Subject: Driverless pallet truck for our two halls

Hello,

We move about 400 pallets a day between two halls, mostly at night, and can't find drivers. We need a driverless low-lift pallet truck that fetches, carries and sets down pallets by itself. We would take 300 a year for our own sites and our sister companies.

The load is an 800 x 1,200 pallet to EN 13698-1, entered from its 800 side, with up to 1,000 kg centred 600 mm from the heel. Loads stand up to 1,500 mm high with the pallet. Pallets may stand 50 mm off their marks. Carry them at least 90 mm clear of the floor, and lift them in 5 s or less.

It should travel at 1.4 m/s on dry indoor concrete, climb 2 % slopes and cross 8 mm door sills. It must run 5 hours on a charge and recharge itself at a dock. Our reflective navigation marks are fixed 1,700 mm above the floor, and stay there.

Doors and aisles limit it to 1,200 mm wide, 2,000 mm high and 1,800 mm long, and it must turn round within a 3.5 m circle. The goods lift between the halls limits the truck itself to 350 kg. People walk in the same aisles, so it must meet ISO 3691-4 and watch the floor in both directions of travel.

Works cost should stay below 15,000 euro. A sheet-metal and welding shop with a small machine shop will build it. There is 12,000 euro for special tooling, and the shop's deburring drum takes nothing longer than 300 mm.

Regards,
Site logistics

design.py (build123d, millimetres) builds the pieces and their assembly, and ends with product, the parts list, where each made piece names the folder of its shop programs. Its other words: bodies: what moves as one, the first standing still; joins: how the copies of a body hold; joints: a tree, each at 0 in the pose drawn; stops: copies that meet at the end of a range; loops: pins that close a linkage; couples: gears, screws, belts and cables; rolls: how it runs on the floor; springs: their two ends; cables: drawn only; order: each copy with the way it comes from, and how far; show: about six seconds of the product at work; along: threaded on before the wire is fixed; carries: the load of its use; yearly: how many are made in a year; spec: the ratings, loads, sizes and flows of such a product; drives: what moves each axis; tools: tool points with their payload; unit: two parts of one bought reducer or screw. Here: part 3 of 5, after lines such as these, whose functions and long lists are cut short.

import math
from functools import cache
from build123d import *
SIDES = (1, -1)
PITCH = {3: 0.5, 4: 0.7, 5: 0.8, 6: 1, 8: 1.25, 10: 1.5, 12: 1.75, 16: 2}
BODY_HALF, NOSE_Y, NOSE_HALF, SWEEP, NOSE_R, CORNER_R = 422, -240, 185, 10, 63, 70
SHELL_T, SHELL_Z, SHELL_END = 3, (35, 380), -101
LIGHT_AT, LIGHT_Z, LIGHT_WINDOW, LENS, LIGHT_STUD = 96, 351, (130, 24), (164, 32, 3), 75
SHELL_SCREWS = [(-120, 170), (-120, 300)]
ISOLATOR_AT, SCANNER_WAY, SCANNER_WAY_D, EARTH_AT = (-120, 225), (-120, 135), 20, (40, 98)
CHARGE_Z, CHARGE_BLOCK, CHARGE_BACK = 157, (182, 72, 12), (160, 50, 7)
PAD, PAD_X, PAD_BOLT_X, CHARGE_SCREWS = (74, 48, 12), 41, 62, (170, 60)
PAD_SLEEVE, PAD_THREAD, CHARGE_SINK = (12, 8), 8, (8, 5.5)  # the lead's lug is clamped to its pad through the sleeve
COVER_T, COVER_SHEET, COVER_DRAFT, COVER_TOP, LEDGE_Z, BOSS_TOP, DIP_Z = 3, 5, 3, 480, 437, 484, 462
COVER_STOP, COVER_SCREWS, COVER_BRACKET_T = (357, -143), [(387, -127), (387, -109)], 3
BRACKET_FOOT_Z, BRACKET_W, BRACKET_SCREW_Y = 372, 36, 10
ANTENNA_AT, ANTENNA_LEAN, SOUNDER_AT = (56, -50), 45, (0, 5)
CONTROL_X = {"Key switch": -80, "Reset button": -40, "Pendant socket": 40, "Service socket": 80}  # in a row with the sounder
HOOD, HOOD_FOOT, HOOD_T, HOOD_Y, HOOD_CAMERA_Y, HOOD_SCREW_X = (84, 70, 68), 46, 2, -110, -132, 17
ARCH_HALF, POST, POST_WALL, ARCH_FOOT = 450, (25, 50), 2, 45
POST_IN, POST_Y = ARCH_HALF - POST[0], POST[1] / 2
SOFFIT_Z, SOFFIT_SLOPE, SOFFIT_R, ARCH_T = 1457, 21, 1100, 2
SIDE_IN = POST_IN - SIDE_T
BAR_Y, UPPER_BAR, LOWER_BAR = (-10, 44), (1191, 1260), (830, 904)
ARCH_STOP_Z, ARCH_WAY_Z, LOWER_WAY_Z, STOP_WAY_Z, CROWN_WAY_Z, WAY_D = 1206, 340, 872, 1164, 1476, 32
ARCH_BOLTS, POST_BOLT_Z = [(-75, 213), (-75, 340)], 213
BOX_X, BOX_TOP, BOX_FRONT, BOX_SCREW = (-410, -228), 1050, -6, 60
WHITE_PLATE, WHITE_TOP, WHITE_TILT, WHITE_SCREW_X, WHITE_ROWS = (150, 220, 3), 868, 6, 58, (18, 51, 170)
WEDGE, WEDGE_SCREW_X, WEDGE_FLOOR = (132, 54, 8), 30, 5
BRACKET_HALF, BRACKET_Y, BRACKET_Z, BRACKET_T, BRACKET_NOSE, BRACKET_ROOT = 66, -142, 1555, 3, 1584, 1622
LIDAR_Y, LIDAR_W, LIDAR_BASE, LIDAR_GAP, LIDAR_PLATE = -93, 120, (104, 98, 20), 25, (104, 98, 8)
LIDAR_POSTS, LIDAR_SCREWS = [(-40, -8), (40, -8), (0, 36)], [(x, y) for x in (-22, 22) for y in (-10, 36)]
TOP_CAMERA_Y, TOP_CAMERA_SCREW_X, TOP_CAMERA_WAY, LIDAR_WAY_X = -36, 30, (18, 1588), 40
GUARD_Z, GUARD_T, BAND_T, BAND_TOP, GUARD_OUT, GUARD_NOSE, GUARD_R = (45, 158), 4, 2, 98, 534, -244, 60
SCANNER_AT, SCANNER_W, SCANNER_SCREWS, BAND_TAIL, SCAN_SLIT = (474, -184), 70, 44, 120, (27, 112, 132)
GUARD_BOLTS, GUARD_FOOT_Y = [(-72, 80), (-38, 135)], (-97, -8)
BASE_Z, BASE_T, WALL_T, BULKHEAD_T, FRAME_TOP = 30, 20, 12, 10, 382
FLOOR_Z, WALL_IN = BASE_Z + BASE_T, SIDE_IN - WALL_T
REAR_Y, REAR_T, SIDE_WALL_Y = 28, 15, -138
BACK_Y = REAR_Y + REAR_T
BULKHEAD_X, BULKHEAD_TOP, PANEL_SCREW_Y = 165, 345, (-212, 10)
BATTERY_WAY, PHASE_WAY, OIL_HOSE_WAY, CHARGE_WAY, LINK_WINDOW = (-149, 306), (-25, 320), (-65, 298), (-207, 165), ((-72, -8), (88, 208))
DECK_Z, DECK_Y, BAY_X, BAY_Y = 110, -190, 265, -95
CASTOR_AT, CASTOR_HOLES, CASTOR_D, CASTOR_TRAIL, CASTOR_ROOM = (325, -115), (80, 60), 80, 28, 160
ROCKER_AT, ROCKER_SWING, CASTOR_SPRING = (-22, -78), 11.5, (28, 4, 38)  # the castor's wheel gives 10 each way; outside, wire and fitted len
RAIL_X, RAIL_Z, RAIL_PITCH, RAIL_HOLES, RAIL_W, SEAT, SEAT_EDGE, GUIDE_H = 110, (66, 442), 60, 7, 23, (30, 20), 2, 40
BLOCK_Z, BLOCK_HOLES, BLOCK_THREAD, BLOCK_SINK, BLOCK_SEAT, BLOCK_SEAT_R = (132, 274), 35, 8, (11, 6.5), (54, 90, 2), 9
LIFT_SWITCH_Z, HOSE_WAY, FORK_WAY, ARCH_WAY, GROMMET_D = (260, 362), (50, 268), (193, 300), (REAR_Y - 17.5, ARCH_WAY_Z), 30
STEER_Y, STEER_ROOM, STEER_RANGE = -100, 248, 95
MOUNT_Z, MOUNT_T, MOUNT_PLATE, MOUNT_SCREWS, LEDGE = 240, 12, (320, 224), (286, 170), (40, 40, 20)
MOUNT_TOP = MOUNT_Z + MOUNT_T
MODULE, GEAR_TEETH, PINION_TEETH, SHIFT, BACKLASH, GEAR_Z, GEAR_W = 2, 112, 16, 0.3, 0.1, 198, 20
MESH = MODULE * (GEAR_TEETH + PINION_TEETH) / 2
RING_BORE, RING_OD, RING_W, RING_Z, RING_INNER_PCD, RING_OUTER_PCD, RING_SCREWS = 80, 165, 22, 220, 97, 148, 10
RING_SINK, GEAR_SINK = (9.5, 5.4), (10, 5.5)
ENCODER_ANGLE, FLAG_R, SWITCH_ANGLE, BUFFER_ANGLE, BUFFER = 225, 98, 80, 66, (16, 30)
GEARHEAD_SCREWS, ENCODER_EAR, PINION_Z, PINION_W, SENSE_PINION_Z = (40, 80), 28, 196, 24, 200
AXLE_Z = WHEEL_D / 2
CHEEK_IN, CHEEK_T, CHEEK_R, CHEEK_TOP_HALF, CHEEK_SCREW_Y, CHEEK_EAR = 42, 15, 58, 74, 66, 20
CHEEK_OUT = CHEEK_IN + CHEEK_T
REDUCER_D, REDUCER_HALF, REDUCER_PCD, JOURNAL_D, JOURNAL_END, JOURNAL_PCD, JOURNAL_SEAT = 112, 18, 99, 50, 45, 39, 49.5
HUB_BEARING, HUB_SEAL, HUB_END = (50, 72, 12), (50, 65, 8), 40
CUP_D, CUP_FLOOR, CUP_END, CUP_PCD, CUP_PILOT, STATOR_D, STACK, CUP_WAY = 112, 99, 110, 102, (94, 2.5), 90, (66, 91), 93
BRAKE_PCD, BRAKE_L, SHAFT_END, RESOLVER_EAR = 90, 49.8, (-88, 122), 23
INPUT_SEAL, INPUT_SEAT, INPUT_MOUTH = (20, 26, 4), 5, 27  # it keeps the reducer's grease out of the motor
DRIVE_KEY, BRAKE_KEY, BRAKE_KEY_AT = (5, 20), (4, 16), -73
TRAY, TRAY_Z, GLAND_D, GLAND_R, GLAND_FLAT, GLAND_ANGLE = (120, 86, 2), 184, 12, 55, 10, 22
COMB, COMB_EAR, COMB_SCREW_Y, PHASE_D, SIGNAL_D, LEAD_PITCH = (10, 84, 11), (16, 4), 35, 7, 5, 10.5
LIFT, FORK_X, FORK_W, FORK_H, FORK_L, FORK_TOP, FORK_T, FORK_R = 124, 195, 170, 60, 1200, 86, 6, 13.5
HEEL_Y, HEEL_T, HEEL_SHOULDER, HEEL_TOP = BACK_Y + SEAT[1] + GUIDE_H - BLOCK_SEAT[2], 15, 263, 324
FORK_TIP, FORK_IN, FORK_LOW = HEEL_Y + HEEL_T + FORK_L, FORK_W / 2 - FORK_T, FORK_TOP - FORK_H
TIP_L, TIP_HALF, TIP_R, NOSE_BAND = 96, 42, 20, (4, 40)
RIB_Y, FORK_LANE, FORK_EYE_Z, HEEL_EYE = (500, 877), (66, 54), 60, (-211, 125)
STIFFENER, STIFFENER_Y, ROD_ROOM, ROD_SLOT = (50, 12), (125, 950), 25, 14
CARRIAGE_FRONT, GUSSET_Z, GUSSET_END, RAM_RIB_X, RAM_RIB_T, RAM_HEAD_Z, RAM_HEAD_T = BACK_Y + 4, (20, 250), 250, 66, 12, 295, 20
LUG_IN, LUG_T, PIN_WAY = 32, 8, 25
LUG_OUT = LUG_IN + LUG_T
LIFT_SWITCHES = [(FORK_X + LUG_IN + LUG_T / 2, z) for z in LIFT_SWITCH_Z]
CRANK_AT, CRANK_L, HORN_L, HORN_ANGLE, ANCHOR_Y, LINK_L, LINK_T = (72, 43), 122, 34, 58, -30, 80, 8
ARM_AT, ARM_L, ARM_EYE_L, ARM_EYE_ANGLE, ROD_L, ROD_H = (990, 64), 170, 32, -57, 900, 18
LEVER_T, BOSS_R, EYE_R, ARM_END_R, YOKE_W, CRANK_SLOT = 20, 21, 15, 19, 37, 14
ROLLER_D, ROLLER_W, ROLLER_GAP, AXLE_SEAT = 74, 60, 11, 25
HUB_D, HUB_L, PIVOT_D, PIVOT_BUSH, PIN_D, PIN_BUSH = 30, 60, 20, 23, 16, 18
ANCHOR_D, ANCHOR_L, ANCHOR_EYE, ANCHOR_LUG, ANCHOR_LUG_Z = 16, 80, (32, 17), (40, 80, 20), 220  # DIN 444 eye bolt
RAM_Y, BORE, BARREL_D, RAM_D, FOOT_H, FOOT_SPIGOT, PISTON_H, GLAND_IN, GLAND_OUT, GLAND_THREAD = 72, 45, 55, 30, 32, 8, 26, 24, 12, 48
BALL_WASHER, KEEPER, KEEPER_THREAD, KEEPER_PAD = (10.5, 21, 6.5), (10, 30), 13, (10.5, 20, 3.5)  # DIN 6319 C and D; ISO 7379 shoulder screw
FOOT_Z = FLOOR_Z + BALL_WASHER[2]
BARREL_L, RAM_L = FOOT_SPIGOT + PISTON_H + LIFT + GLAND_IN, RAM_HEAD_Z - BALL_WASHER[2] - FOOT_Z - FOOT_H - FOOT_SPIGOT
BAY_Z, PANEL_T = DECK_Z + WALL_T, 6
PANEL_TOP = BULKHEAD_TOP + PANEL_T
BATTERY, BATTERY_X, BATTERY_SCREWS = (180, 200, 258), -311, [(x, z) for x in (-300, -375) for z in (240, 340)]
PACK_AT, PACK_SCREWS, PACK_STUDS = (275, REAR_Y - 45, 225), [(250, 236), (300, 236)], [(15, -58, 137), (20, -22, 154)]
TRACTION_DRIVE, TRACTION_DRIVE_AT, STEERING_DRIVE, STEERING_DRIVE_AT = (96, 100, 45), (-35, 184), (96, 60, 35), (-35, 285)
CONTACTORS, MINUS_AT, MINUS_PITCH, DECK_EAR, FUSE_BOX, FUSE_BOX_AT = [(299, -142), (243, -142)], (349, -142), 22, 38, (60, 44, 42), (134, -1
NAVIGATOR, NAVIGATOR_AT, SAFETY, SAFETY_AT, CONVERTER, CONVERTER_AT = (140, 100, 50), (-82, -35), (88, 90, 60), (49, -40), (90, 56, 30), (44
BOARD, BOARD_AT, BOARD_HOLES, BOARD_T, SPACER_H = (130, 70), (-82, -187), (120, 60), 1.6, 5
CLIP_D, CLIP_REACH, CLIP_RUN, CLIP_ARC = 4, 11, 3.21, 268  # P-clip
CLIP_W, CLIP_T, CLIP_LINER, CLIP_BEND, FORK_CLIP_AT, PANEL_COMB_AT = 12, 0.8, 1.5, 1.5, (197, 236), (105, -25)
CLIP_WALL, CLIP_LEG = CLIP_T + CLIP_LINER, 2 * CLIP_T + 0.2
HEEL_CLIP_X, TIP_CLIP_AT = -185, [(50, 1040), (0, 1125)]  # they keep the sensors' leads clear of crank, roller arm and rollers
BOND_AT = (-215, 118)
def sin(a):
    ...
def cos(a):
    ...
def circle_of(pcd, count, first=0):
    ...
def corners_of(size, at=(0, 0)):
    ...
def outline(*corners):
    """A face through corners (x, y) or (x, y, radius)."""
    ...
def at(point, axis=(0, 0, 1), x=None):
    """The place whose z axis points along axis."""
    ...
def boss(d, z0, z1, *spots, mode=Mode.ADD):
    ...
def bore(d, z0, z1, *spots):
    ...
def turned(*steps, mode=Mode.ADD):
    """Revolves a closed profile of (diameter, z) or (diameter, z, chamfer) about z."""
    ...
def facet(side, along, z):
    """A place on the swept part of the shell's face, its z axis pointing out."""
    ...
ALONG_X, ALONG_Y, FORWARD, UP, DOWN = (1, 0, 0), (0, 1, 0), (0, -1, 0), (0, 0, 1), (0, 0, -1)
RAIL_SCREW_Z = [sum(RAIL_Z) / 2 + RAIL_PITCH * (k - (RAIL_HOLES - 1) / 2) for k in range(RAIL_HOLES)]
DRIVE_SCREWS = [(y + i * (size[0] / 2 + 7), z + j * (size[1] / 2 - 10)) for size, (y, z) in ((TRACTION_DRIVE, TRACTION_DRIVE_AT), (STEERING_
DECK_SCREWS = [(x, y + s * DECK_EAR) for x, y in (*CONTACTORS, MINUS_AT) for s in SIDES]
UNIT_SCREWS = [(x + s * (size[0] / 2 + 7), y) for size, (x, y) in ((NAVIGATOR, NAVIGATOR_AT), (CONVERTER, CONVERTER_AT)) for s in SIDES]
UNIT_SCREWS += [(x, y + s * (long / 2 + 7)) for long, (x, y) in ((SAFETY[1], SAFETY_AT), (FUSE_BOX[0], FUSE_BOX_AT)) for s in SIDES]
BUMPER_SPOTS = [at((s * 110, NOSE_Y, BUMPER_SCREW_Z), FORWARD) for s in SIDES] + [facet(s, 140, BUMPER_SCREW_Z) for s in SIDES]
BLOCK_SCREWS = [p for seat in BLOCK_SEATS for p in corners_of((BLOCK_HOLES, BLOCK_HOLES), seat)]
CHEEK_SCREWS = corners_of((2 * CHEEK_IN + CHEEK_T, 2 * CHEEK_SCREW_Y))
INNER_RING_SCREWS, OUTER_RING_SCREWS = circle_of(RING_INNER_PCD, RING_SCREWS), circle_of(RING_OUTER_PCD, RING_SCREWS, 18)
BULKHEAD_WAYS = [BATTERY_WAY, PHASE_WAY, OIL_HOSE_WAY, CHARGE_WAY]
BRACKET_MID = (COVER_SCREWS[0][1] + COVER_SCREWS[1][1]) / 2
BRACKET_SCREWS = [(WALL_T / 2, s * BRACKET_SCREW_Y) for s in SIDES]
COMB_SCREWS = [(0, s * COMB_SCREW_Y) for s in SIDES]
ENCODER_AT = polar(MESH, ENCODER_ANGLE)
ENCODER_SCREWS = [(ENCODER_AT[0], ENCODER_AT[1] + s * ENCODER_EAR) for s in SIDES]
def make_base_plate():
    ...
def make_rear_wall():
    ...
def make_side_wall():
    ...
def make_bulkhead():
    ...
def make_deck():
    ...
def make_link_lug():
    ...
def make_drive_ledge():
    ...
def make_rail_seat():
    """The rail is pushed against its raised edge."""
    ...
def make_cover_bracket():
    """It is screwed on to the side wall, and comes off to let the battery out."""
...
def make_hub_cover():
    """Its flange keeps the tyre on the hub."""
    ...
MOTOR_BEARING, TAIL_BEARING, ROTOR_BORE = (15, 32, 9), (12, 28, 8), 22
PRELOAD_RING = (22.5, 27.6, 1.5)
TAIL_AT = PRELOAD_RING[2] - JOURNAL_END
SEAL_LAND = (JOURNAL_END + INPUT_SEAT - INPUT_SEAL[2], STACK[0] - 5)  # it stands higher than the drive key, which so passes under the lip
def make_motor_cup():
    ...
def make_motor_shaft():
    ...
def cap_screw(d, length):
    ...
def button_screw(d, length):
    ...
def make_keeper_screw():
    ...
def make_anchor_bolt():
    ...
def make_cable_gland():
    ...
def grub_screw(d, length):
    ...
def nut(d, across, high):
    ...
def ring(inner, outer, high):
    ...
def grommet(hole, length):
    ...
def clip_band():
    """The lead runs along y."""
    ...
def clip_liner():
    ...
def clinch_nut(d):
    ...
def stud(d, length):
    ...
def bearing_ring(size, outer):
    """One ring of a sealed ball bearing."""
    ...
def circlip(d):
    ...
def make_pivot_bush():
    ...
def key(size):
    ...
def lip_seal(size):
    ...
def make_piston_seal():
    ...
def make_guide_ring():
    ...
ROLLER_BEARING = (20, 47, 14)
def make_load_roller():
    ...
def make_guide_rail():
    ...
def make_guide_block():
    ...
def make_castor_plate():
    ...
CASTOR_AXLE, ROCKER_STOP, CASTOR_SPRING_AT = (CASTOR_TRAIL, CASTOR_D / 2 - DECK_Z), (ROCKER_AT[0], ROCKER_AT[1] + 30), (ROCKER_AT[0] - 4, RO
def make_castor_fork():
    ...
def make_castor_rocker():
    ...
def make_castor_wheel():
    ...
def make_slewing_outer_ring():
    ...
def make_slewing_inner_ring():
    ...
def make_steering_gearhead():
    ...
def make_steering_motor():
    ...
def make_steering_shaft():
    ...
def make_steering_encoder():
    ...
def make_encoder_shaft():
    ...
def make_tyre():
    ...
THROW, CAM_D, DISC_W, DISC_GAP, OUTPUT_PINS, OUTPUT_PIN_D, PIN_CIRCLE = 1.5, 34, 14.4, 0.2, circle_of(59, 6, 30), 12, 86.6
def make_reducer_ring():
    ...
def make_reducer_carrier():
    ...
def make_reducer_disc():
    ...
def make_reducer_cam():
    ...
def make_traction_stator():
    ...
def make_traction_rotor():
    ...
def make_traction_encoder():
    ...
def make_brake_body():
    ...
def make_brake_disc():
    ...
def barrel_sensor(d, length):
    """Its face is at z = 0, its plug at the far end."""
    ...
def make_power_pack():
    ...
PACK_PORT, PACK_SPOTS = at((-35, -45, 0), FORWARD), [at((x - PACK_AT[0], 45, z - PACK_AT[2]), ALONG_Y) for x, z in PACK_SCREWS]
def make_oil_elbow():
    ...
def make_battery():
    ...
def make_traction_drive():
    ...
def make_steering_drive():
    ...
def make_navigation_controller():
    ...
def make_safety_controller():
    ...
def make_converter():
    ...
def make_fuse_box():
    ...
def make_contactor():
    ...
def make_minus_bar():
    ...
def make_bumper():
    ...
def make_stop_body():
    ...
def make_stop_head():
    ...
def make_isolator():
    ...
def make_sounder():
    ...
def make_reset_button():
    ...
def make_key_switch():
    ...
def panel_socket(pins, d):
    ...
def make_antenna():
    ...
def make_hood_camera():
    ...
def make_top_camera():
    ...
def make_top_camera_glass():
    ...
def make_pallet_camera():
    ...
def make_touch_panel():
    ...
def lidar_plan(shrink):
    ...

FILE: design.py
def lidar_wave():
    """All below the seam between the lidar's foot and its housing, which rises toward the back."""
    return Plane.YZ * outline((-70, -1), (70, -1), (70, 38), (30, 38, 60), (-25, 14, 60), (-70, 14))


def make_lidar_foot():
    with BuildPart() as foot:
        extrude(lidar_plan(0), 40)
        extrude(lidar_wave(), 70, both=True, mode=Mode.INTERSECT)
        boss(15, 0, 14, *[at((x, LIDAR_W / 2, 30), ALONG_Y) for x in (-25, 0, 25)])  # M12 sockets
        bore(5, 0, 10, *LIDAR_SCREWS)
    return foot.part


def make_lidar_housing():
    with BuildPart() as housing:
        extrude(lidar_plan(0), 46)
        chamfer(housing.edges().group_by(Axis.Z)[-1], 2)
        extrude(Pos(0, 0, 46) * lidar_plan(9), 19)
        fillet(housing.edges().group_by(Axis.Z)[-1], 5)
        extrude(lidar_wave(), 70, both=True, mode=Mode.SUBTRACT)
    return housing.part


def make_lidar_head():
    with BuildPart() as head:
        turned((0, 65), (72, 65), (76, 134), (0, 134))
    return head.part


def make_lidar_cap():
    with BuildPart() as cap:
        turned((0, 134), (88, 134, 1), (88, 144, 3), (0, 144))
    return cap.part


def make_scanner_body():
    with BuildPart() as body:
        with BuildSketch():
            RectangleRounded(SCANNER_W, SCANNER_W, 8)
        extrude(amount=46)
        chamfer(body.edges().group_by(Axis.Z)[-1], 2)
        boss(9, 0, 4, at((0, SCANNER_W / 2, 30), ALONG_Y))  # bush of its fixed lead
        bore(4, 0, 8, *corners_of((SCANNER_SCREWS, SCANNER_SCREWS)))
    return body.part


def make_scanner_hood():
    with BuildPart() as hood:
        turned((0, 46), (58, 46), (66, 98, 2), (0, 98))
    return hood.part


# ---------------------------------------------------------------- places
def meeting(a, ra, b, rb, side):
    """The angle at a of the point where circles about a and b meet."""
    d = math.dist(a, b)
    return math.degrees(math.atan2(b[1] - a[1], b[0] - a[0]) + side * math.acos((ra * ra + d * d - rb * rb) / (2 * ra * d)))


def moved(point, r, a):
    return (point[0] + r * cos(a), point[1] + r * sin(a))


def heading(a, b):
    return math.degrees(math.atan2(b[1] - a[1], b[0] - a[0]))


CRANK_UP, ARM_UP = (CRANK_AT[0], CRANK_AT[1] + LIFT), (ARM_AT[0], ARM_AT[1] + LIFT)
ARM_TURN = -math.degrees(math.asin((ARM_UP[1] - ROLLER_D / 2) / ARM_L))
ROLLER_AT, ARM_EYE = moved(ARM_UP, ARM_L, ARM_TURN), moved(ARM_UP, ARM_EYE_L, ARM_TURN + ARM_EYE_ANGLE)
CRANK_TURN = meeting(CRANK_UP, HORN_L, ARM_EYE, ROD_L, 1) - HORN_ANGLE
CRANK_END, HORN_END = moved(CRANK_UP, CRANK_L, CRANK_TURN + 180), moved(CRANK_UP, HORN_L, CRANK_TURN + HORN_ANGLE)
ANCHOR_AT = (ANCHOR_Y, CRANK_END[1] + math.sqrt(LINK_L ** 2 - (ANCHOR_Y - CRANK_END[0]) ** 2))  # the eye bolt's nuts set it, and so level each fork's rollers

RAISED, STEER, FLIP, HALF_TURN = Pos(0, 0, LIFT), Pos(0, STEER_Y, 0), Rot(0, 180, 0), Rot(0, 0, 180)
MOUNT, AXLE = STEER * Pos(0, 0, MOUNT_TOP), at((0, STEER_Y, AXLE_Z), ALONG_X)
GEARHEAD, ENCODER = MOUNT * Pos(MESH, 0), MOUNT * Pos(*ENCODER_AT)
PINION = STEER * Pos(MESH, 0, PINION_Z) * Rot(0, 0, 180 / PINION_TEETH)
SENSE_TURN = Rot(0, 0, ENCODER_ANGLE + 180 / PINION_TEETH)
SENSE_PINION = STEER * Pos(*ENCODER_AT, SENSE_PINION_Z) * SENSE_TURN
BRAKE = AXLE * Pos(0, 0, -CHEEK_OUT) * FLIP
CYLINDER, CHARGE, LIDAR = Pos(0, RAM_Y, FOOT_Z), at((0, NOSE_Y, CHARGE_Z), FORWARD), Pos(0, LIDAR_Y, BRACKET_Z)
RAM_LOW = FOOT_H + FOOT_SPIGOT + LIFT
LIDAR_DECK = BRACKET_T + LIDAR_BASE[2]
LIDAR_FOOT = LIDAR * Pos(0, 0, LIDAR_DECK + LIDAR_GAP + LIDAR_PLATE[2])
BOX = Pos(sum(BOX_X) / 2, BOX_FRONT, LOWER_BAR[1])
LIGHTS = [facet(s, LIGHT_AT, LIGHT_Z) for s in SIDES]
RAIL_TOP = BACK_Y + SEAT[1]


def across(x, spot):
    """The same place on the right and on the left, its z axis pointing outboard."""
    return [at((s * x, *spot), (s, 0, 0)) for s in SIDES]


def on(places, spots, z=0, turn=Rot(0, 0, 0)):
    return [place * Pos(*spot, z) * turn for place in (places if isinstance(places, list) else [places]) for spot in spots]


def along(places, *heights):
    """Places on the z axis of others; below their middle they are turned over."""
    return [place * Pos(0, 0, z) * (FLIP if z < 0 else Rot(0, 0, 0)) for place in places for z in heights]


def shifted(places, z):
    return [place * Pos(0, 0, z) for place in places]


ORIGIN, TRAY_AT = Pos(0, 0, 0), STEER * Pos(0, 0, TRAY_Z)
HUBS = [*across(FORK_X, CRANK_UP), *across(FORK_X, ARM_UP)]
PIVOT_PINS, AXLES = shifted(HUBS, LUG_OUT), across(FORK_X, ROLLER_AT)
EYES = [place for eye in (ANCHOR_AT, CRANK_END, HORN_END, ARM_EYE) for place in across(FORK_X, eye)]
YOKE_X = [s * FORK_X + side * (YOKE_W - LINK_T) / 2 for side in SIDES for s in SIDES]
LUGS = [RAISED * Pos(s * FORK_X + side * (LUG_IN + LUG_T / 2), 0, 0) for s in SIDES for side in SIDES]
ANCHOR_LUGS = [Pos(s * FORK_X, ANCHOR_Y, ANCHOR_LUG_Z) for s in SIDES]
KEEPERS = [CYLINDER * FLIP, RAISED * Pos(0, RAM_Y, RAM_HEAD_Z - BALL_WASHER[2])]
CLAMPS = [*on(TRAY_AT, circle_of(2 * COMB_X, 2), TRAY[2]), Pos(*PANEL_COMB_AT, BULKHEAD_TOP) * FLIP]
BRACKETS = [Pos(s * WALL_IN, BRACKET_MID, LEDGE_Z - COVER_T) * Rot(0, 0, 90 - 90 * s) for s in SIDES]
CONTROLS = {name: Pos(x, SOUNDER_AT[1], DIP_Z) for name, x in CONTROL_X.items()}
FUSES = Pos(*FUSE_BOX_AT, PANEL_TOP) * Rot(0, 0, 90)
ROLLERS = along(AXLES, ROLLER_GAP, -ROLLER_GAP)
CASTORS = [Pos(s * CASTOR_AT[0], CASTOR_AT[1], DECK_Z) for s in SIDES]
RAILS = [at((s * RAIL_X, RAIL_TOP, sum(RAIL_Z) / 2), ALONG_Y, UP) for s in SIDES]
STOPS = [*[Pos(s * COVER_STOP[0], COVER_STOP[1], LEDGE_Z) for s in SIDES], *across(ARCH_HALF, (POST_Y, ARCH_STOP_Z))]

SOUNDER, ISOLATOR = Pos(*SOUNDER_AT, DIP_Z), at((BODY_HALF, *ISOLATOR_AT), ALONG_X)
SCANNERS = [Pos(s * SCANNER_AT[0], SCANNER_AT[1], GUARD_INSIDE[0]) * Rot(0, 0, 45 * s) for s in SIDES]
LIGHT_STUDS = on(LIGHTS, circle_of(2 * LIGHT_STUD, 2), 0, FLIP)
FORK_EYES = [*[at((s * FORK_X, FORK_TIP, FORK_EYE_Z + LIFT), FORWARD) for s in SIDES], at((HEEL_EYE[0], HEEL_Y + HEEL_T, HEEL_EYE[1] + LIFT), FORWARD)]
FORK_CLIPS = [at((s * FORK_CLIP_AT[0], HEEL_Y, FORK_CLIP_AT[1] + LIFT), FORWARD, (s, 0, 0)) for s in SIDES] + [at((HEEL_CLIP_X, HEEL_Y, FORK_CLIP_AT[1] + LIFT), FORWARD)]
TIP_CLIPS = [at((s * (FORK_X + x), y, FORK_TOP - FORK_T + LIFT), DOWN, (-s, 0, 0)) for x, y in TIP_CLIP_AT for s in SIDES]
SWITCH_GAP, NUT_H = 2, 5
SWITCH_Z = GEAR_Z + GEAR_W + 8 + SWITCH_GAP
SWITCHES = [*on(STEER, STEER_SWITCHES, SWITCH_Z), *[at((x, CARRIAGE_FRONT - SWITCH_GAP, z), FORWARD) for x, z in LIFT_SWITCHES]]
CASTOR_SPOTS = on(CASTORS, corners_of(CASTOR_HOLES), -5, FLIP)

AT = {  # every piece that has several copies; the right one comes first
    "Side wall": [Pos(WALL_IN, 0, 0), Pos(-SIDE_IN, 0, 0)],
    "Bulkhead": [Pos(BULKHEAD_X, 0, 0), Pos(-BULKHEAD_X - BULKHEAD_T, 0, 0)],
    "Deck": [Pos(0, 0, DECK_Z), Pos(0, 0, BAY_Z) * FLIP],
    "Link lug": ANCHOR_LUGS,
    "Drive ledge": [STEER * Rot(0, 0, 90 - 90 * s) * Pos(BULKHEAD_X - LEDGE[0] / 2, side * MOUNT_SCREWS[1] / 2, MOUNT_Z) for side in SIDES for s in SIDES],
    "Rail seat": shifted(RAILS, -SEAT[1]),
    "Cover bracket": BRACKETS,
    "Castor plate": CASTORS, "Castor fork": CASTORS, "Castor rocker": CASTORS, "Castor washer": CASTOR_SPOTS,
    "Castor spring": [castor * at((0, *CASTOR_SPRING_AT), FORWARD) for castor in CASTORS],
    "Castor wheel": [at((s * CASTOR_AT[0], CASTOR_AT[1] + CASTOR_TRAIL, CASTOR_D / 2), ALONG_X) for s in SIDES],
    "Guide rail": RAILS,
    "Guide block": [at((s * RAIL_X, RAIL_TOP, z + LIFT), ALONG_Y, UP) for z in BLOCK_Z for s in SIDES],
    "Fork": [RAISED * Pos(s * FORK_X, 0, 0) for s in SIDES],
    "Nose band": [RAISED * Pos(s * FORK_X, 0, 0) for s in SIDES],
    "Fork rib": [RAISED * Pos(s * FORK_X, y, 0) for y in RIB_Y for s in SIDES],
    "Fork stiffener": [RAISED * Pos(s * FORK_X + side * (FORK_IN - STIFFENER[0] / 2), sum(STIFFENER_Y) / 2, FORK_LOW + STIFFENER[1] / 2) for side in SIDES for s in SIDES],
    "Heel gusset": LUGS, "Pivot lug": LUGS,
    "Ram rib": [RAISED * Pos(s * (RAM_RIB_X + RAM_RIB_T / 2), 0, 0) for s in SIDES],
    "Pivot hub": HUBS,
    "Pivot bush": along(HUBS, HUB_L / 2, -HUB_L / 2),
    "Pivot pin": PIVOT_PINS,
    "Eye bush": shifted(EYES[2:], -LEVER_T / 2),
    "Joint pin": shifted(EYES, YOKE_W / 2),
    "Large circlip": [*along(HUBS, -LUG_OUT - END_PLAY[PIVOT_D] - 0.05), *shifted(ROLLERS, AXLE_NECK - ROLLER_GAP + 0.05)],
    "Small circlip": along(EYES, -YOKE_W / 2 - END_PLAY[PIN_D] - 0.05),
    "Bell crank": [Pos(s * FORK_X, *CRANK_UP) * Rot(CRANK_TURN, 0, 0) for s in SIDES],
    "Roller arm": [Pos(s * FORK_X, *ARM_UP) * Rot(ARM_TURN, 0, 0) for s in SIDES],
    "Link": [Pos(x, *CRANK_END) * Rot(heading(CRANK_END, ANCHOR_AT) - 90, 0, 0) for x in YOKE_X],
    "Pull rod": [Pos(x, *HORN_END) * Rot(heading(HORN_END, ARM_EYE), 0, 0) for x in YOKE_X],
    "Anchor bolt": [Pos(s * FORK_X, *ANCHOR_AT) for s in SIDES], "Anchor nut": [*[lug * FLIP for lug in ANCHOR_LUGS], *shifted(ANCHOR_LUGS, ANCHOR_LUG[2])],
    "Roller axle": AXLES, "Load roller": ROLLERS,
    "Roller bearing inner": [*ROLLERS, *shifted(ROLLERS, ROLLER_W - ROLLER_BEARING[2])],
    "Roller bearing outer": [*ROLLERS, *shifted(ROLLERS, ROLLER_W - ROLLER_BEARING[2])],
    "Fork sensor": FORK_EYES[:2], "Fork sensor nut": [*shifted(FORK_EYES[:2], NOSE_BAND[0]), *shifted(FORK_EYES[2:], HEEL_T)],
    "Oil elbow": [CYLINDER * PORT, Pos(*PACK_AT) * PACK_PORT],
    "Ball washer": KEEPERS, "Keeper screw": KEEPERS, "Keeper pad": shifted(KEEPERS, KEEPER[1] - KEEPER_PAD[2]),
    "Steering stop": on(MOUNT, STEER_BUFFERS),
    "Lead clamp": CLAMPS, "Motor gland": [AXLE * gland for gland in GLANDS],
    "End switch": SWITCHES, "End switch nut": [*shifted(SWITCHES[:2], MOUNT_TOP - SWITCH_Z), *shifted(SWITCHES[2:], CARRIAGE_FRONT - SWITCH_GAP - REAR_Y)],
    "Hub bearing inner": along([AXLE], BEARING_OUT - HUB_BEARING[2], HUB_BEARING[2] - BEARING_OUT),
    "Hub bearing outer": along([AXLE], BEARING_OUT - HUB_BEARING[2], HUB_BEARING[2] - BEARING_OUT),
    "Reducer disc": [AXLE * Pos(s * THROW, 0, s * (DISC_W / 2 + DISC_GAP)) for s in SIDES],
    "Hub seal": along([AXLE], BEARING_OUT, -BEARING_OUT),
    "Drive key": [AXLE * at((PINION_BORE / 2 - 3, 0, 0), ALONG_X, UP), PINION * at((PINION_BORE / 2 - 3, 0, PINION_W / 2), ALONG_X, UP)],
    "Contactor": on(ORIGIN, CONTACTORS, BAY_Z),
    "Board spacer": [*on(ORIGIN, corners_of(BOARD_HOLES, BOARD_AT), PANEL_TOP), *shifted(LIGHT_STUDS, SHELL_T + LENS[2])],
    "Charging pad": [CHARGE * Pos(s * PAD_X, 0, CHARGE_BLOCK[2] + 1 - PAD[2]) * Rot(0, 0, 90 - 90 * s) for s in SIDES],
    "Pad washer": on(CHARGE, circle_of(2 * PAD_BOLT_X, 2), -CHARGE_BACK[2], FLIP),
    "Scanner grommet": across(BODY_HALF, SCANNER_WAY),
    "Small grommet": [at((TOP_CAMERA_WAY[0], 0, TOP_CAMERA_WAY[1]), FORWARD), at((0, HOOD_CAMERA_Y, BOSS_TOP - COVER_T), DOWN)],
    "Rib grommet": [at((s * (FORK_X + FORK_LANE[0]), y - FORK_T / 2, FORK_LANE[1] + LIFT), FORWARD) for y in RIB_Y for s in SIDES],
    "Large grommet": [*[at((s * FORK_WAY[0], REAR_Y, FORK_WAY[1]), FORWARD) for s in SIDES], at((WALL_IN, *ARCH_WAY), (-1, 0, 0)),
                      *[at((BULKHEAD_X, *way), (-1, 0, 0)) for way in BULKHEAD_WAYS], at((-BULKHEAD_X, *BATTERY_WAY), ALONG_X)],
    "Pad sleeve": on(CHARGE, circle_of(2 * PAD_BOLT_X, 2), -CHARGE_BACK[2]),
    "Small clinch nut": [*on(CHARGE, corners_of(CHARGE_SCREWS), -SHELL_T, FLIP), *[at((s * WEDGE_SCREW_X, BAR_Y[0] + ARCH_T, WEDGE_Z), ALONG_Y) for s in SIDES]],
    "Large clinch nut": on(ORIGIN, [(s * x, y) for s in SIDES for x, y in COVER_SCREWS], LEDGE_Z - COVER_T - COVER_BRACKET_T, FLIP),
    "Fork lead clip": FORK_CLIPS + TIP_CLIPS, "Fork clip liner": FORK_CLIPS + TIP_CLIPS,
    "Post washer": across(POST_IN + POST_WALL, (POST_Y, POST_BOLT_Z)),
    "Light stud": LIGHT_STUDS, "Light lens": shifted(LIGHTS, -SHELL_T - LENS[2]),
    "LED board": shifted(LIGHTS, -SHELL_T - LENS[2] - SPACER_H - BOARD_T),
    "Light nut": shifted(LIGHT_STUDS, SHELL_T + LENS[2] + SPACER_H + BOARD_T),
    "Stop button": STOPS, "Stop button head": STOPS,
    "Panel nut": [*along(STOPS[:2], -COVER_T), *along(STOPS[2:], -POST_WALL), *along([SOUNDER], -COVER_T), ISOLATOR, *along(CONTROLS.values(), -COVER_T)],
    "Antenna": [Pos(s * ANTENNA_AT[0], ANTENNA_AT[1], COVER_TOP) * Rot(0, 0, 90 - 90 * s) for s in SIDES],
    "Antenna nut": on(ORIGIN, [(s * ANTENNA_AT[0], ANTENNA_AT[1]) for s in SIDES], COVER_TOP - COVER_T, FLIP),
    "Post": [Pos(s * (POST_IN + POST[0] / 2), POST_Y, 0) * Rot(0, 0, 90 - 90 * s) for s in SIDES],
    "Side plate": [Pos(SIDE_IN, 0, 0), Pos(-POST_IN, 0, 0)],
    "Crown face": [Pos(0, y, 0) for y in (ARCH_T / 2, POST[1] - ARCH_T / 2)],
    "Lidar spacer": on(LIDAR, LIDAR_POSTS, LIDAR_DECK),
    "Guard roof": [Pos(0, 0, GUARD_INSIDE[1]), Pos(0, 0, GUARD_Z[1]) * FLIP],
    "Guard floor": [Pos(0, 0, GUARD_Z[0]), Pos(0, 0, GUARD_INSIDE[0]) * FLIP],
    "Guard foot": [Pos(POST_IN, 0, 0), Pos(-POST_IN - GUARD_T, 0, 0)],
    "Scanner body": SCANNERS, "Scanner hood": SCANNERS,
}

CAP, BUTTON, GRUB = "ISO4762", "ISO7380", "ISO4026"
SCREWS = {  # standard, thread, length, places. Those of drive unit, rails, castors, cylinder and arch go in with threadlocker
    "Castor screw": (CAP, 8, 16, shifted(CASTOR_SPOTS, 1.6)),
    "Rail screw": (CAP, 6, 25, [at((s * RAIL_X, RAIL_TOP + 13, z), ALONG_Y) for s in SIDES for z in RAIL_SCREW_Z]),
    "Block screw": (CAP, 6, 14, [at((x, HEEL_Y + HEEL_T - BLOCK_SINK[1], z + LIFT), ALONG_Y) for x, z in BLOCK_SCREWS]),
    "Mount screw": (CAP, 12, 30, on(MOUNT, corners_of(MOUNT_SCREWS))),
    "Clamp screw": (CAP, 5, 12, on(CLAMPS, COMB_SCREWS, COMB_EAR[1])),
    "Bracket screw": (CAP, 5, 12, on(BRACKETS, BRACKET_SCREWS, BRACKET_FOOT_Z + COVER_BRACKET_T - (LEDGE_Z - COVER_T))),
    "Hub screw": (CAP, 6, 60, on(AXLE, REDUCER_SCREWS, BEARING_OUT)),
    "Journal screw": (CAP, 5, 12, [*on(AXLE, JOURNAL_SCREWS, JOURNAL_SEAT), *on(AXLE, JOURNAL_SCREWS, -JOURNAL_SEAT, FLIP)]),
    "Cup screw": (CAP, 5, 65, on(AXLE, CUP_SCREWS, CUP_END)),
    "Traction encoder screw": (CAP, 3, 12, on(AXLE, circle_of(2 * RESOLVER_EAR, 2), CUP_END + 2)),
    "Brake screw": (CAP, 5, 60, on(BRAKE, BRAKE_SCREWS, BRAKE_L)),
    "Cheek screw": (CAP, 8, 35, on(STEER, CHEEK_SCREWS, GEAR_Z - CHEEK_EAR, FLIP)),
    "Flag screw": (CAP, 8, 16, [STEER * Pos(-FLAG_R, 0, GEAR_Z + GEAR_W)]),
    "Inner ring screw": (CAP, 5, 25, on(STEER, INNER_RING_SCREWS, GEAR_Z + GEAR_SINK[1], FLIP)),
    "Outer ring screw": (CAP, 5, 25, on(STEER, OUTER_RING_SCREWS, RING_Z + RING_SINK[1], FLIP)),
    "Gearhead screw": (CAP, 6, 20, on(GEARHEAD, corners_of(GEARHEAD_SCREWS), 8)),
    "Pinion screw": (CAP, 5, 12, [PINION * FLIP * Pos(0, 0, 1.2)]),
    "Steering encoder screw": (CAP, 4, 12, on(MOUNT, ENCODER_SCREWS, 3)),
    "Set screw": (GRUB, 4, 6, [SENSE_PINION * SET_SCREW * Pos(0, 0, -2)]),
    "Drive screw": (CAP, 4, 10, [at((WALL_IN - 2, y, z), (-1, 0, 0)) for y, z in DRIVE_SCREWS]),
    "Deck screw": (CAP, 5, 10, on(ORIGIN, DECK_SCREWS, BAY_Z + 2)),
    "Wall screw": (CAP, 8, 25, [at((x, BACK_Y, z), ALONG_Y) for x, z in (*BATTERY_SCREWS, *PACK_SCREWS)]),
    "Panel screw": (CAP, 5, 16, on(ORIGIN, [(s * (BULKHEAD_X + BULKHEAD_T / 2), y) for s in SIDES for y in PANEL_SCREW_Y], PANEL_TOP)),
    "Unit screw": (CAP, 4, 8, on(ORIGIN, UNIT_SCREWS, PANEL_TOP + 2)),
    "Board screw": (CAP, 3, 12, on(ORIGIN, corners_of(BOARD_HOLES, BOARD_AT), PANEL_TOP + SPACER_H + BOARD_T)),
    "Shell screw": (BUTTON, 6, 12, [p for spot in SHELL_SCREWS for p in across(BODY_HALF, spot)]),
    "Bumper screw": (CAP, 6, 12, along(BUMPER_SPOTS, -SHELL_T)),
    "Earth screw": (BUTTON, 5, 12, [at((EARTH_AT[0], NOSE_Y, EARTH_AT[1]), FORWARD)]),
    "Pad bolt": (CAP, 6, 16, shifted(AT["Pad washer"], 1.6)),
    "Insulator screw": (CAP, 4, 12, on(CHARGE, corners_of(CHARGE_SCREWS), CHARGE_BLOCK[2] - CHARGE_SINK[1])),
    "Hood screw": (CAP, 4, 12, on(ORIGIN, [(s * HOOD_SCREW_X, HOOD_CAMERA_Y) for s in SIDES], BOSS_TOP - COVER_T, FLIP)),
    "Cover screw": (BUTTON, 5, 10, on(ORIGIN, [(s * x, y) for s in SIDES for x, y in COVER_SCREWS], LEDGE_Z)),
    "Arch bolt": (CAP, 10, 16, [p for spot in ARCH_BOLTS for p in across(POST_IN, spot)]),
    "Post bolt": (CAP, 10, 20, shifted(AT["Post washer"], 2.5)),
    "Clip screw": (CAP, 5, 8, on(FORK_CLIPS, [(CLIP_REACH, 0)], CLIP_LEG)),
    "Tip clip screw": (CAP, 5, 6, on(TIP_CLIPS, [(CLIP_REACH, 0)], CLIP_LEG)),
    "Bonding screw": (CAP, 5, 8, [at((BULKHEAD_X, *BOND_AT), (-1, 0, 0))]),
    "Display screw": (BUTTON, 4, 8, on(BOX, DISPLAY_SCREWS, BOX_H)),
    "Wedge screw": (CAP, 4, 10, [at((s * WEDGE_SCREW_X, BAR_Y[0] - WEDGE_FLOOR, WEDGE_Z), FORWARD) for s in SIDES]),
    "Plate screw": (BUTTON, 4, 8, on(WHITE, WHITE_SCREWS, WHITE_PLATE[2])),
    "Top camera screw": (CAP, 4, 30, on(LIDAR, TOP_CAMERA_SCREWS, 0, FLIP)),
    "Lidar post screw": (CAP, 6, 55, on(LIDAR, LIDAR_POSTS, 0, FLIP)),
    "Lidar screw": (CAP, 5, 16, on(LIDAR_FOOT, LIDAR_SCREWS, -LIDAR_PLATE[2], FLIP)),
    "Scanner screw": (CAP, 4, 10, on(SCANNERS, corners_of((SCANNER_SCREWS, SCANNER_SCREWS)), -GUARD_T, FLIP)),
    "Guard bolt": (CAP, 8, 20, [p for spot in GUARD_BOLTS for p in across(POST_IN + GUARD_T, spot)]),
}
AT |= {name: row[3] for name, row in SCREWS.items()}


def screw(name):
    standard, d, length, _ = SCREWS[name]
    return {CAP: cap_screw, BUTTON: button_screw, GRUB: grub_screw}[standard](d, length)


if __name__ == "__main__":
    assembly = Compound(children=[
        Pos(0, 0, BASE_Z) * make_base_plate(),  # Base plate-1
        Pos(0, REAR_Y, 0) * make_rear_wall(),  # Rear wall-1
        *[p * make_side_wall() for p in AT["Side wall"]],  # Side wall
        *[p * make_bulkhead() for p in AT["Bulkhead"]],  # Bulkhead
        *[p * make_deck() for p in AT["Deck"]],  # Deck
        *[p * make_link_lug() for p in AT["Link lug"]],  # Link lug
        *[p * make_drive_ledge() for p in AT["Drive ledge"]],  # Drive ledge
        *[p * make_rail_seat() for p in AT["Rail seat"]],  # Rail seat
        *[p * make_cover_bracket() for p in AT["Cover bracket"]],  # Cover bracket
        *[p * make_castor_plate() for p in AT["Castor plate"]],  # Castor plate
        *[p * make_castor_fork() for p in AT["Castor fork"]],  # Castor fork
        *[p * make_castor_rocker() for p in AT["Castor rocker"]],  # Castor rocker
        *[p * ring(CASTOR_SPRING[0] - 2 * CASTOR_SPRING[1], CASTOR_SPRING[0], CASTOR_SPRING[2]) for p in AT["Castor spring"]],  # Castor spring
        *[p * make_castor_wheel() for p in AT["Castor wheel"]],  # Castor wheel
        *[p * ring(8.4, 16, 1.6) for p in AT["Castor washer"]],  # Castor washer
        *[p * make_guide_rail() for p in AT["Guide rail"]],  # Guide rail
        *[p * make_guide_block() for p in AT["Guide block"]],  # Guide block
        RAISED * Pos(0, HEEL_Y, 0) * make_heel_plate(),  # Heel plate-1
        Pos(0, 0, RAM_HEAD_Z + LIFT) * make_ram_head(),  # Ram head-1
        *[p * make_fork() for p in AT["Fork"]],  # Fork
        *[p * make_nose_band() for p in AT["Nose band"]],  # Nose band
        *[p * make_fork_rib() for p in AT["Fork rib"]],  # Fork rib
        *[p * make_fork_stiffener() for p in AT["Fork stiffener"]],  # Fork stiffener
        *[p * make_heel_gusset() for p in AT["Heel gusset"]],  # Heel gusset
        *[p * make_pivot_lug() for p in AT["Pivot lug"]],  # Pivot lug
        *[p * make_ram_rib() for p in AT["Ram rib"]],  # Ram rib
        *[p * make_pivot_hub() for p in AT["Pivot hub"]],  # Pivot hub
        *[p * make_pivot_bush() for p in AT["Pivot bush"]],  # Pivot bush
        *[p * make_pivot_pin() for p in AT["Pivot pin"]],  # Pivot pin
        *[p * ring(PIN_D, PIN_BUSH, LEVER_T) for p in AT["Eye bush"]],  # Eye bush
        *[p * make_joint_pin() for p in AT["Joint pin"]],  # Joint pin
        *[p * circlip(PIVOT_D) for p in AT["Large circlip"]],  # Large circlip
        *[p * circlip(PIN_D) for p in AT["Small circlip"]],  # Small circlip
        *[p * make_bell_crank() for p in AT["Bell crank"]],  # Bell crank
        *[p * make_roller_arm() for p in AT["Roller arm"]],  # Roller arm
        *[p * make_link() for p in AT["Link"]],  # Link
        *[p * make_pull_rod() for p in AT["Pull rod"]],  # Pull rod
        *[p * make_anchor_bolt() for p in AT["Anchor bolt"]],  # Anchor bolt
        *[p * nut(ANCHOR_D, 24, 8) for p in AT["Anchor nut"]],  # Anchor nut
        *[p * make_roller_axle() for p in AT["Roller axle"]],  # Roller axle
        *[p * make_load_roller() for p in AT["Load roller"]],  # Load roller
        *[p * bearing_ring(ROLLER_BEARING, False) for p in AT["Roller bearing inner"]],  # Roller bearing inner
        *[p * bearing_ring(ROLLER_BEARING, True) for p in AT["Roller bearing outer"]],  # Roller bearing outer
        *[p * barrel_sensor(18, 50) for p in AT["Fork sensor"]],  # Fork sensor
        *[p * nut(18, 24, 4) for p in AT["Fork sensor nut"]],  # Fork sensor nut
        FORK_EYES[2] * barrel_sensor(18, 30),  # Heel sensor-1
        CYLINDER * make_cylinder_foot(),  # Cylinder foot-1
        CYLINDER * Pos(0, 0, FOOT_H) * make_cylinder_barrel(),  # Cylinder barrel-1
        CYLINDER * Pos(0, 0, FOOT_H + BARREL_L) * make_cylinder_gland(),  # Cylinder gland-1
        CYLINDER * Pos(0, 0, FOOT_H + BARREL_L + GLAND_OUT) * FLIP * lip_seal(WIPER),  # Wiper-1
        CYLINDER * Pos(0, 0, RAM_LOW) * make_ram(),  # Ram-1
        CYLINDER * Pos(0, 0, RAM_LOW + SEAL_GROOVE[1] + 1) * make_piston_seal(),  # Piston seal-1
        CYLINDER * Pos(0, 0, RAM_LOW + GUIDE_GROOVE[1] + 0.05) * make_guide_ring(),  # Guide ring-1
        *[p * ring(*BALL_WASHER) for p in AT["Ball washer"]],  # Ball washer
        *[p * make_keeper_screw() for p in AT["Keeper screw"]],  # Keeper screw
        *[p * ring(*KEEPER_PAD) for p in AT["Keeper pad"]],  # Keeper pad
        Pos(*PACK_AT) * make_power_pack(),  # Power pack-1
        *[p * make_oil_elbow() for p in AT["Oil elbow"]],  # Oil elbow
        STEER * Pos(0, 0, MOUNT_Z) * make_drive_plate(),  # Drive plate-1
        *[p * make_steering_stop() for p in AT["Steering stop"]],  # Steering stop
        *[p * barrel_sensor(12, 40) for p in AT["End switch"]],  # End switch
        *[p * nut(12, 17, 4) for p in AT["End switch nut"]],  # End switch nut
        STEER * Pos(0, 0, RING_Z) * make_slewing_outer_ring(),  # Slewing outer ring-1
        STEER * Pos(0, 0, RING_Z) * make_slewing_inner_ring(),  # Slewing inner ring-1
        STEER * Pos(0, 0, GEAR_Z) * make_steering_gear(),  # Steering gear-1
        GEARHEAD * make_steering_gearhead(),  # Steering gearhead-1
        GEARHEAD * make_steering_motor(),  # Steering motor-1
        GEARHEAD * Rot(0, 0, 180 / PINION_TEETH) * make_steering_shaft(),  # Steering shaft-1
        PINION * make_steering_pinion(),  # Steering pinion-1
        PINION * FLIP * ring(5.3, 20, 1.2),  # Pinion washer-1
        ENCODER * make_steering_encoder(),  # Steering encoder-1
        ENCODER * SENSE_TURN * make_encoder_shaft(),  # Encoder shaft-1
        SENSE_PINION * make_encoder_pinion(),  # Encoder pinion-1
        AXLE * Pos(0, 0, CHEEK_IN) * make_motor_cheek(),  # Motor cheek-1
        AXLE * Pos(0, 0, -CHEEK_IN) * FLIP * make_brake_cheek(),  # Brake cheek-1
        AXLE * make_wheel_hub(),  # Wheel hub-1
        AXLE * make_hub_cover(),  # Hub cover-1
        AXLE * make_tyre(),  # Tyre-1

        AXLE * make_reducer_ring(),  # Reducer ring-1
        AXLE * make_reducer_carrier(),  # Reducer carrier-1
        AXLE * make_reducer_cam(),  # Reducer cam-1
        *[p * make_reducer_disc() for p in AT["Reducer disc"]],  # Reducer disc
        *[p * bearing_ring(HUB_BEARING, False) for p in AT["Hub bearing inner"]],  # Hub bearing inner
        *[p * bearing_ring(HUB_BEARING, True) for p in AT["Hub bearing outer"]],  # Hub bearing outer
        *[p * lip_seal(HUB_SEAL) for p in AT["Hub seal"]],  # Hub seal
        AXLE * Pos(0, 0, SEAL_LAND[0]) * lip_seal(INPUT_SEAL),  # Input seal-1
        *[p * key(DRIVE_KEY) for p in AT["Drive key"]],  # Drive key
        AXLE * make_motor_cup(),  # Motor cup-1
        *[p * make_cable_gland() for p in AT["Motor gland"]],  # Motor gland
        TRAY_AT * make_lead_tray(),  # Lead tray-1
        *[p * make_lead_clamp() for p in AT["Lead clamp"]],  # Lead clamp
        AXLE * make_motor_shaft(),  # Motor shaft-1
        AXLE * make_traction_stator(),  # Traction stator-1
        AXLE * make_traction_rotor(),  # Traction rotor-1
        AXLE * make_traction_encoder(),  # Traction encoder-1
        AXLE * Pos(0, 0, CUP_FLOOR) * bearing_ring(MOTOR_BEARING, False),  # Motor bearing inner-1
        AXLE * Pos(0, 0, CUP_FLOOR) * bearing_ring(MOTOR_BEARING, True),  # Motor bearing outer-1
        AXLE * Pos(0, 0, TAIL_AT) * bearing_ring(TAIL_BEARING, False),  # Tail bearing inner-1
        AXLE * Pos(0, 0, TAIL_AT) * bearing_ring(TAIL_BEARING, True),  # Tail bearing outer-1
        AXLE * at((TAIL_BEARING[0] / 2 - 2.5, 0, BRAKE_KEY_AT), ALONG_X, UP) * key(BRAKE_KEY),  # Brake key-1
        AXLE * Pos(0, 0, -JOURNAL_END) * ring(*PRELOAD_RING),  # Preload washer-1
        BRAKE * make_brake_body(),  # Brake body-1
        BRAKE * HALF_TURN * make_brake_disc(),  # Brake disc-1
        Pos(BATTERY_X, REAR_Y, BAY_Z) * make_battery(),  # Battery-1
        at((WALL_IN, *TRACTION_DRIVE_AT), (-1, 0, 0)) * make_traction_drive(),  # Traction drive-1
        at((WALL_IN, *STEERING_DRIVE_AT), (-1, 0, 0)) * make_steering_drive(),  # Steering drive-1
        Pos(*MINUS_AT, BAY_Z) * make_minus_bar(),  # Minus bar-1
        FUSES * make_fuse_box(),  # Fuse box-1
        *[p * make_contactor() for p in AT["Contactor"]],  # Contactor
        *[p * ring(3.2, 6, SPACER_H) for p in AT["Board spacer"]],  # Board spacer
        Pos(0, 0, BULKHEAD_TOP) * make_electrics_panel(),  # Electrics panel-1
        Pos(*NAVIGATOR_AT, PANEL_TOP) * make_navigation_controller(),  # Navigation controller-1
        Pos(*SAFETY_AT, PANEL_TOP) * make_safety_controller(),  # Safety controller-1
        Pos(*CONVERTER_AT, PANEL_TOP) * HALF_TURN * make_converter(),  # Converter-1
        Pos(*BOARD_AT, PANEL_TOP + SPACER_H) * make_output_board(),  # Output board-1
        ORIGIN * make_shell(),  # Shell-1
        ORIGIN * make_bumper(),  # Bumper-1
        ISOLATOR * make_isolator(),  # Isolator-1
        at((EARTH_AT[0], NOSE_Y + SHELL_T, EARTH_AT[1]), ALONG_Y) * nut(5, 8, 4.7),  # Earth nut-1
        CHARGE * make_charging_insulator(),  # Charging insulator-1
        *[p * make_charging_pad() for p in AT["Charging pad"]],  # Charging pad
        *[p * ring(6.4, 18, 1.6) for p in AT["Pad washer"]],  # Pad washer
        *[p * ring(6.4, *PAD_SLEEVE) for p in AT["Pad sleeve"]],  # Pad sleeve
        *[p * clinch_nut(4) for p in AT["Small clinch nut"]],  # Small clinch nut
        *[p * clinch_nut(5) for p in AT["Large clinch nut"]],  # Large clinch nut
        *[p * clip_band() for p in AT["Fork lead clip"]],  # Fork lead clip
        *[p * clip_liner() for p in AT["Fork clip liner"]],  # Fork clip liner
        *[p * ring(10.2, 16, 2.5) for p in AT["Post washer"]],  # Post washer
        *[p * grommet(12, SHELL_T) for p in AT["Small grommet"]],  # Small grommet
        *[p * grommet(SCANNER_WAY_D, SHELL_T) for p in AT["Scanner grommet"]],  # Scanner grommet
        *[p * grommet(12, FORK_T) for p in AT["Rib grommet"]],  # Rib grommet
        *[p * grommet(GROMMET_D, WALL_T) for p in AT["Large grommet"]],  # Large grommet
        Pos(*DISPLAY_WAY) * grommet(20, SHELL_T),  # Display grommet-1
        *[p * stud(3, 18) for p in AT["Light stud"]],  # Light stud
        *[p * make_light_lens() for p in AT["Light lens"]],  # Light lens
        *[p * make_led_board() for p in AT["LED board"]],  # LED board
        *[p * nut(3, 5.5, 2.4) for p in AT["Light nut"]],  # Light nut
        ORIGIN * make_cover(),  # Cover-1
        SOUNDER * make_sounder(),  # Sounder-1
        CONTROLS["Key switch"] * make_key_switch(),  # Key switch-1
        CONTROLS["Reset button"] * make_reset_button(),  # Reset button-1
        CONTROLS["Pendant socket"] * panel_socket(8, 1.5),  # Pendant socket-1
        CONTROLS["Service socket"] * panel_socket(2, 4),  # Service socket-1
        Pos(0, HOOD_Y, BOSS_TOP) * make_camera_hood(),  # Camera hood-1
        Pos(0, HOOD_CAMERA_Y, BOSS_TOP + HOOD_T) * make_hood_camera(),  # Hood camera-1
        *[p * make_stop_body() for p in AT["Stop button"]],  # Stop button
        *[p * make_stop_head() for p in AT["Stop button head"]],  # Stop button head
        *[p * ring(22, 28, NUT_H) for p in AT["Panel nut"]],  # Panel nut
        *[p * make_antenna() for p in AT["Antenna"]],  # Antenna
        *[p * nut(8, 13, 4) for p in AT["Antenna nut"]],  # Antenna nut
        *[p * make_post() for p in AT["Post"]],  # Post
        *[p * make_side_plate() for p in AT["Side plate"]],  # Side plate
        *[p * make_crown_face() for p in AT["Crown face"]],  # Crown face
        ORIGIN * make_crown_strip(),  # Crown strip-1
        ORIGIN * make_soffit_strip(),  # Soffit strip-1
        ORIGIN * make_upper_crossbar(),  # Upper crossbar-1
        ORIGIN * make_lower_crossbar(),  # Lower crossbar-1
        Pos(0, BAR_Y[1], 0) * make_upper_back_plate(),  # Upper back plate-1
        Pos(0, BAR_Y[1], 0) * make_lower_back_plate(),  # Lower back plate-1
        BOX * make_display_box(),  # Display box-1
        BOX * make_touch_panel(),  # Touch panel-1
        Pos(0, BAR_Y[0], WEDGE_Z) * make_plate_wedge(),  # Plate wedge-1
        WHITE * make_white_plate(),  # White plate-1
        WHITE * Pos(0, -WHITE_ROWS[2]) * make_pallet_camera(),  # Pallet camera-1
        Pos(0, 0, BRACKET_Z) * make_lidar_bracket(),  # Lidar bracket-1
        LIDAR * Pos(0, 0, BRACKET_T) * make_lidar_base(),  # Lidar base-1
        LIDAR * Pos(0, TOP_CAMERA_Y, LIDAR_DECK) * make_top_camera(),  # Top camera-1
        LIDAR * Pos(0, TOP_CAMERA_Y, LIDAR_DECK) * make_top_camera_glass(),  # Top camera glass-1
        LIDAR * Pos(0, 0, LIDAR_DECK + LIDAR_GAP) * make_lidar_plate(),  # Lidar plate-1
        LIDAR_FOOT * make_lidar_foot(),  # Lidar foot-1
        LIDAR_FOOT * make_lidar_housing(),  # Lidar housing-1
        LIDAR_FOOT * make_lidar_head(),  # Lidar head-1
        LIDAR_FOOT * make_lidar_cap(),  # Lidar cap-1
        ORIGIN * make_guard_band_right(),  # Guard band right-1
        ORIGIN * make_guard_band_left(),  # Guard band left-1
        *[p * ring(6.4, 12, LIDAR_GAP) for p in AT["Lidar spacer"]],  # Lidar spacer
        *[p * make_guard_roof() for p in AT["Guard roof"]],  # Guard roof
        *[p * make_guard_floor() for p in AT["Guard floor"]],  # Guard floor
        *[p * make_guard_foot() for p in AT["Guard foot"]],  # Guard foot
        *[p * make_scanner_body() for p in AT["Scanner body"]],  # Scanner body
        *[p * make_scanner_hood() for p in AT["Scanner hood"]],  # Scanner hood
        *[p * screw("Castor screw") for p in AT["Castor screw"]],  # Castor screw
        *[p * screw("Rail screw") for p in AT["Rail screw"]],  # Rail screw
        *[p * screw("Block screw") for p in AT["Block screw"]],  # Block screw
        *[p * screw("Mount screw") for p in AT["Mount screw"]],  # Mount screw
        *[p * screw("Clamp screw") for p in AT["Clamp screw"]],  # Clamp screw
        *[p * screw("Bracket screw") for p in AT["Bracket screw"]],  # Bracket screw
        *[p * screw("Hub screw") for p in AT["Hub screw"]],  # Hub screw
        *[p * screw("Journal screw") for p in AT["Journal screw"]],  # Journal screw
        *[p * screw("Cup screw") for p in AT["Cup screw"]],  # Cup screw
        *[p * screw("Traction encoder screw") for p in AT["Traction encoder screw"]],  # Traction encoder screw
        *[p * screw("Brake screw") for p in AT["Brake screw"]],  # Brake screw
        *[p * screw("Cheek screw") for p in AT["Cheek screw"]],  # Cheek screw
        *[p * screw("Flag screw") for p in AT["Flag screw"]],  # Flag screw
        *[p * screw("Inner ring screw") for p in AT["Inner ring screw"]],  # Inner ring screw
        *[p * screw("Outer ring screw") for p in AT["Outer ring screw"]],  # Outer ring screw
        *[p * screw("Gearhead screw") for p in AT["Gearhead screw"]],  # Gearhead screw
        *[p * screw("Pinion screw") for p in AT["Pinion screw"]],  # Pinion screw
        *[p * screw("Steering encoder screw") for p in AT["Steering encoder screw"]],  # Steering encoder screw
        *[p * screw("Set screw") for p in AT["Set screw"]],  # Set screw
        *[p * screw("Drive screw") for p in AT["Drive screw"]],  # Drive screw
        *[p * screw("Deck screw") for p in AT["Deck screw"]],  # Deck screw
        *[p * screw("Wall screw") for p in AT["Wall screw"]],  # Wall screw
        *[p * screw("Panel screw") for p in AT["Panel screw"]],  # Panel screw
        *[p * screw("Unit screw") for p in AT["Unit screw"]],  # Unit screw
        *[p * screw("Board screw") for p in AT["Board screw"]],  # Board screw
        *[p * screw("Shell screw") for p in AT["Shell screw"]],  # Shell screw
        *[p * screw("Bumper screw") for p in AT["Bumper screw"]],  # Bumper screw
        *[p * screw("Earth screw") for p in AT["Earth screw"]],  # Earth screw
        *[p * screw("Pad bolt") for p in AT["Pad bolt"]],  # Pad bolt
        *[p * screw("Insulator screw") for p in AT["Insulator screw"]],  # Insulator screw
        *[p * screw("Hood screw") for p in AT["Hood screw"]],  # Hood screw
        *[p * screw("Cover screw") for p in AT["Cover screw"]],  # Cover screw
        *[p * screw("Arch bolt") for p in AT["Arch bolt"]],  # Arch bolt
        *[p * screw("Post bolt") for p in AT["Post bolt"]],  # Post bolt
        *[p * screw("Clip screw") for p in AT["Clip screw"]],  # Clip screw
        *[p * screw("Tip clip screw") for p in AT["Tip clip screw"]],  # Tip clip screw
        *[p * screw("Bonding screw") for p in AT["Bonding screw"]],  # Bonding screw
        *[p * screw("Display screw") for p in AT["Display screw"]],  # Display screw
        *[p * screw("Wedge screw") for p in AT["Wedge screw"]],  # Wedge screw
        *[p * screw("Plate screw") for p in AT["Plate screw"]],  # Plate screw
        *[p * screw("Top camera screw") for p in AT["Top camera screw"]],  # Top camera screw
        *[p * screw("Lidar post screw") for p in AT["Lidar post screw"]],  # Lidar post screw
        *[p * screw("Lidar screw") for p in AT["Lidar screw"]],  # Lidar screw
        *[p * screw("Scanner screw") for p in AT["Scanner screw"]],  # Scanner screw
        *[p * screw("Guard bolt") for p in AT["Guard bolt"]],  # Guard bolt
    ])


# ---------------------------------------------------------------- product
def copies(*names):
    """Every copy of the named pieces; ("Link", 1, 3) picks by number."""
    rows = [name if isinstance(name, tuple) else (name, *range(1, len(AT.get(name, [ORIGIN])) + 1)) for name in names]
    return [f"{row[0]}-{k}" for row in rows for k in row[1:]]


def made(material, finish, *names):
    return {name: {"folder": name.lower().replace(" ", "_"), "material": material, "finish": finish} for name in names}


def bought(what, finish, grams, material="steel", threads=()):
    return {"bought": what, "finish": finish, "material": material, "grams": grams, **({"threads": list(threads)} if threads else {})}


def thread(d, z0, z1, *spots, pitch=None, male=False):
    places = [spot if isinstance(spot, Location) else Pos(*spot) for spot in spots or [ORIGIN]]
    return [{"male": male, "d": d, "pitch": pitch or PITCH[d], "from": list((p * Pos(0, 0, z0)).position), "to": list((p * Pos(0, 0, z1)).position)} for p in places]


def joined(how, first, *others):
    """Joins one copy to all the others, or copies in pairs where there are several."""
    firsts = copies(first)
    return [[a, b, how] for other in others for k, b in enumerate(copies(other)) for a in [firsts[k % len(firsts)]]]


def put(way, travel, *names):
    """One step for each name."""
    return [{"put": [name] if name[0] == "@" else copies(name), "from": list(way), "travel": travel} for name in names]


def together(way, travel, *names):
    return [{"put": copies(*names), "from": list(way), "travel": travel}]


def axially(travel, *names):
    """Each copy comes against its own axis (along it, if travel is negative); screws come from a little further than they are long."""
    steps = {}
    for name in names:
        for copy in copies(name):
            kind, k = copy.rsplit("-", 1)
            way = tuple(round(math.copysign(1, travel) * v, 6) + 0 for v in Plane(AT[kind][int(k) - 1]).z_dir)
            steps.setdefault((kind, way), []).append(copy)
    return [{"put": batch, "from": list(way), "travel": abs(travel) + (SCREWS[kind][2] if kind in SCREWS else 0)} for (kind, way), batch in steps.items()]


def screwed(*names):
    return axially(3, *names)


def first(*names):
    return [{"put": [names[0]] if names[0][0] == "@" else copies(*names)}]


def group(name, *steps):
    return [{"group": name, "steps": [step for some in steps for step in some]}]


def joint(name, kind, parent, where, axis, **more):
    return {"name": name, "type": kind, "on": parent, "moves": more.pop("moves", name), "at": list(where), "axis": list(axis), **more}


RIGHT, LEFT, BACK = ALONG_X, (-1, 0, 0), ALONG_Y
HANDS = [(1, 1, "right"), (2, -1, "left")]
S235, DARK, BLACK, ZINC, ALLOY = "mild steel S235", "#3b404c paint", "black paint", "zinc steel", "aluminium 6061-T6"
REDUCER = "cycloidal wheel reducer 20:1, 112 x 36, 160 N m peak"
GEARMOTOR = "servo motor 24 V 400 W with encoder and planetary gearbox 15:1"
FRAMELESS = "frameless servo motor 90 x 25, 24 V 900 W, 3 N m rated, 8 N m peak"
SPRING_BRAKE = "spring-applied brake 8 N m, 24 V 25 W, bore 12, 103 x 49.8, flange"
SLEWING = "bolted crossed roller bearing 80 x 165 x 22, static 50.9 kN"
CASTOR = "spring-loaded swivel castor, top plate 100 x 85, 80 x 40 polyurethane, 300 kg, 400 N at 110 high, 24 N/mm, 20 travel"
GUIDE = "profile rail and carriage 25, standard, 376 long, 26.5 kN"
STOP = "emergency stop with a 41 mm drum head, M22 bush, twist release, 2 NC"
ABSOLUTE = "multiturn absolute safety encoder 38 mm, CANopen Safety, 24 V, 10 mm shaft"
NAV_LIDAR = "navigation lidar 360 degrees, 24 V 12 W, Ethernet"
SCANNER = "safety laser scanner 270 degrees, 24 V 4 W, two outputs, switched fields, fixed lead with M12 plug"
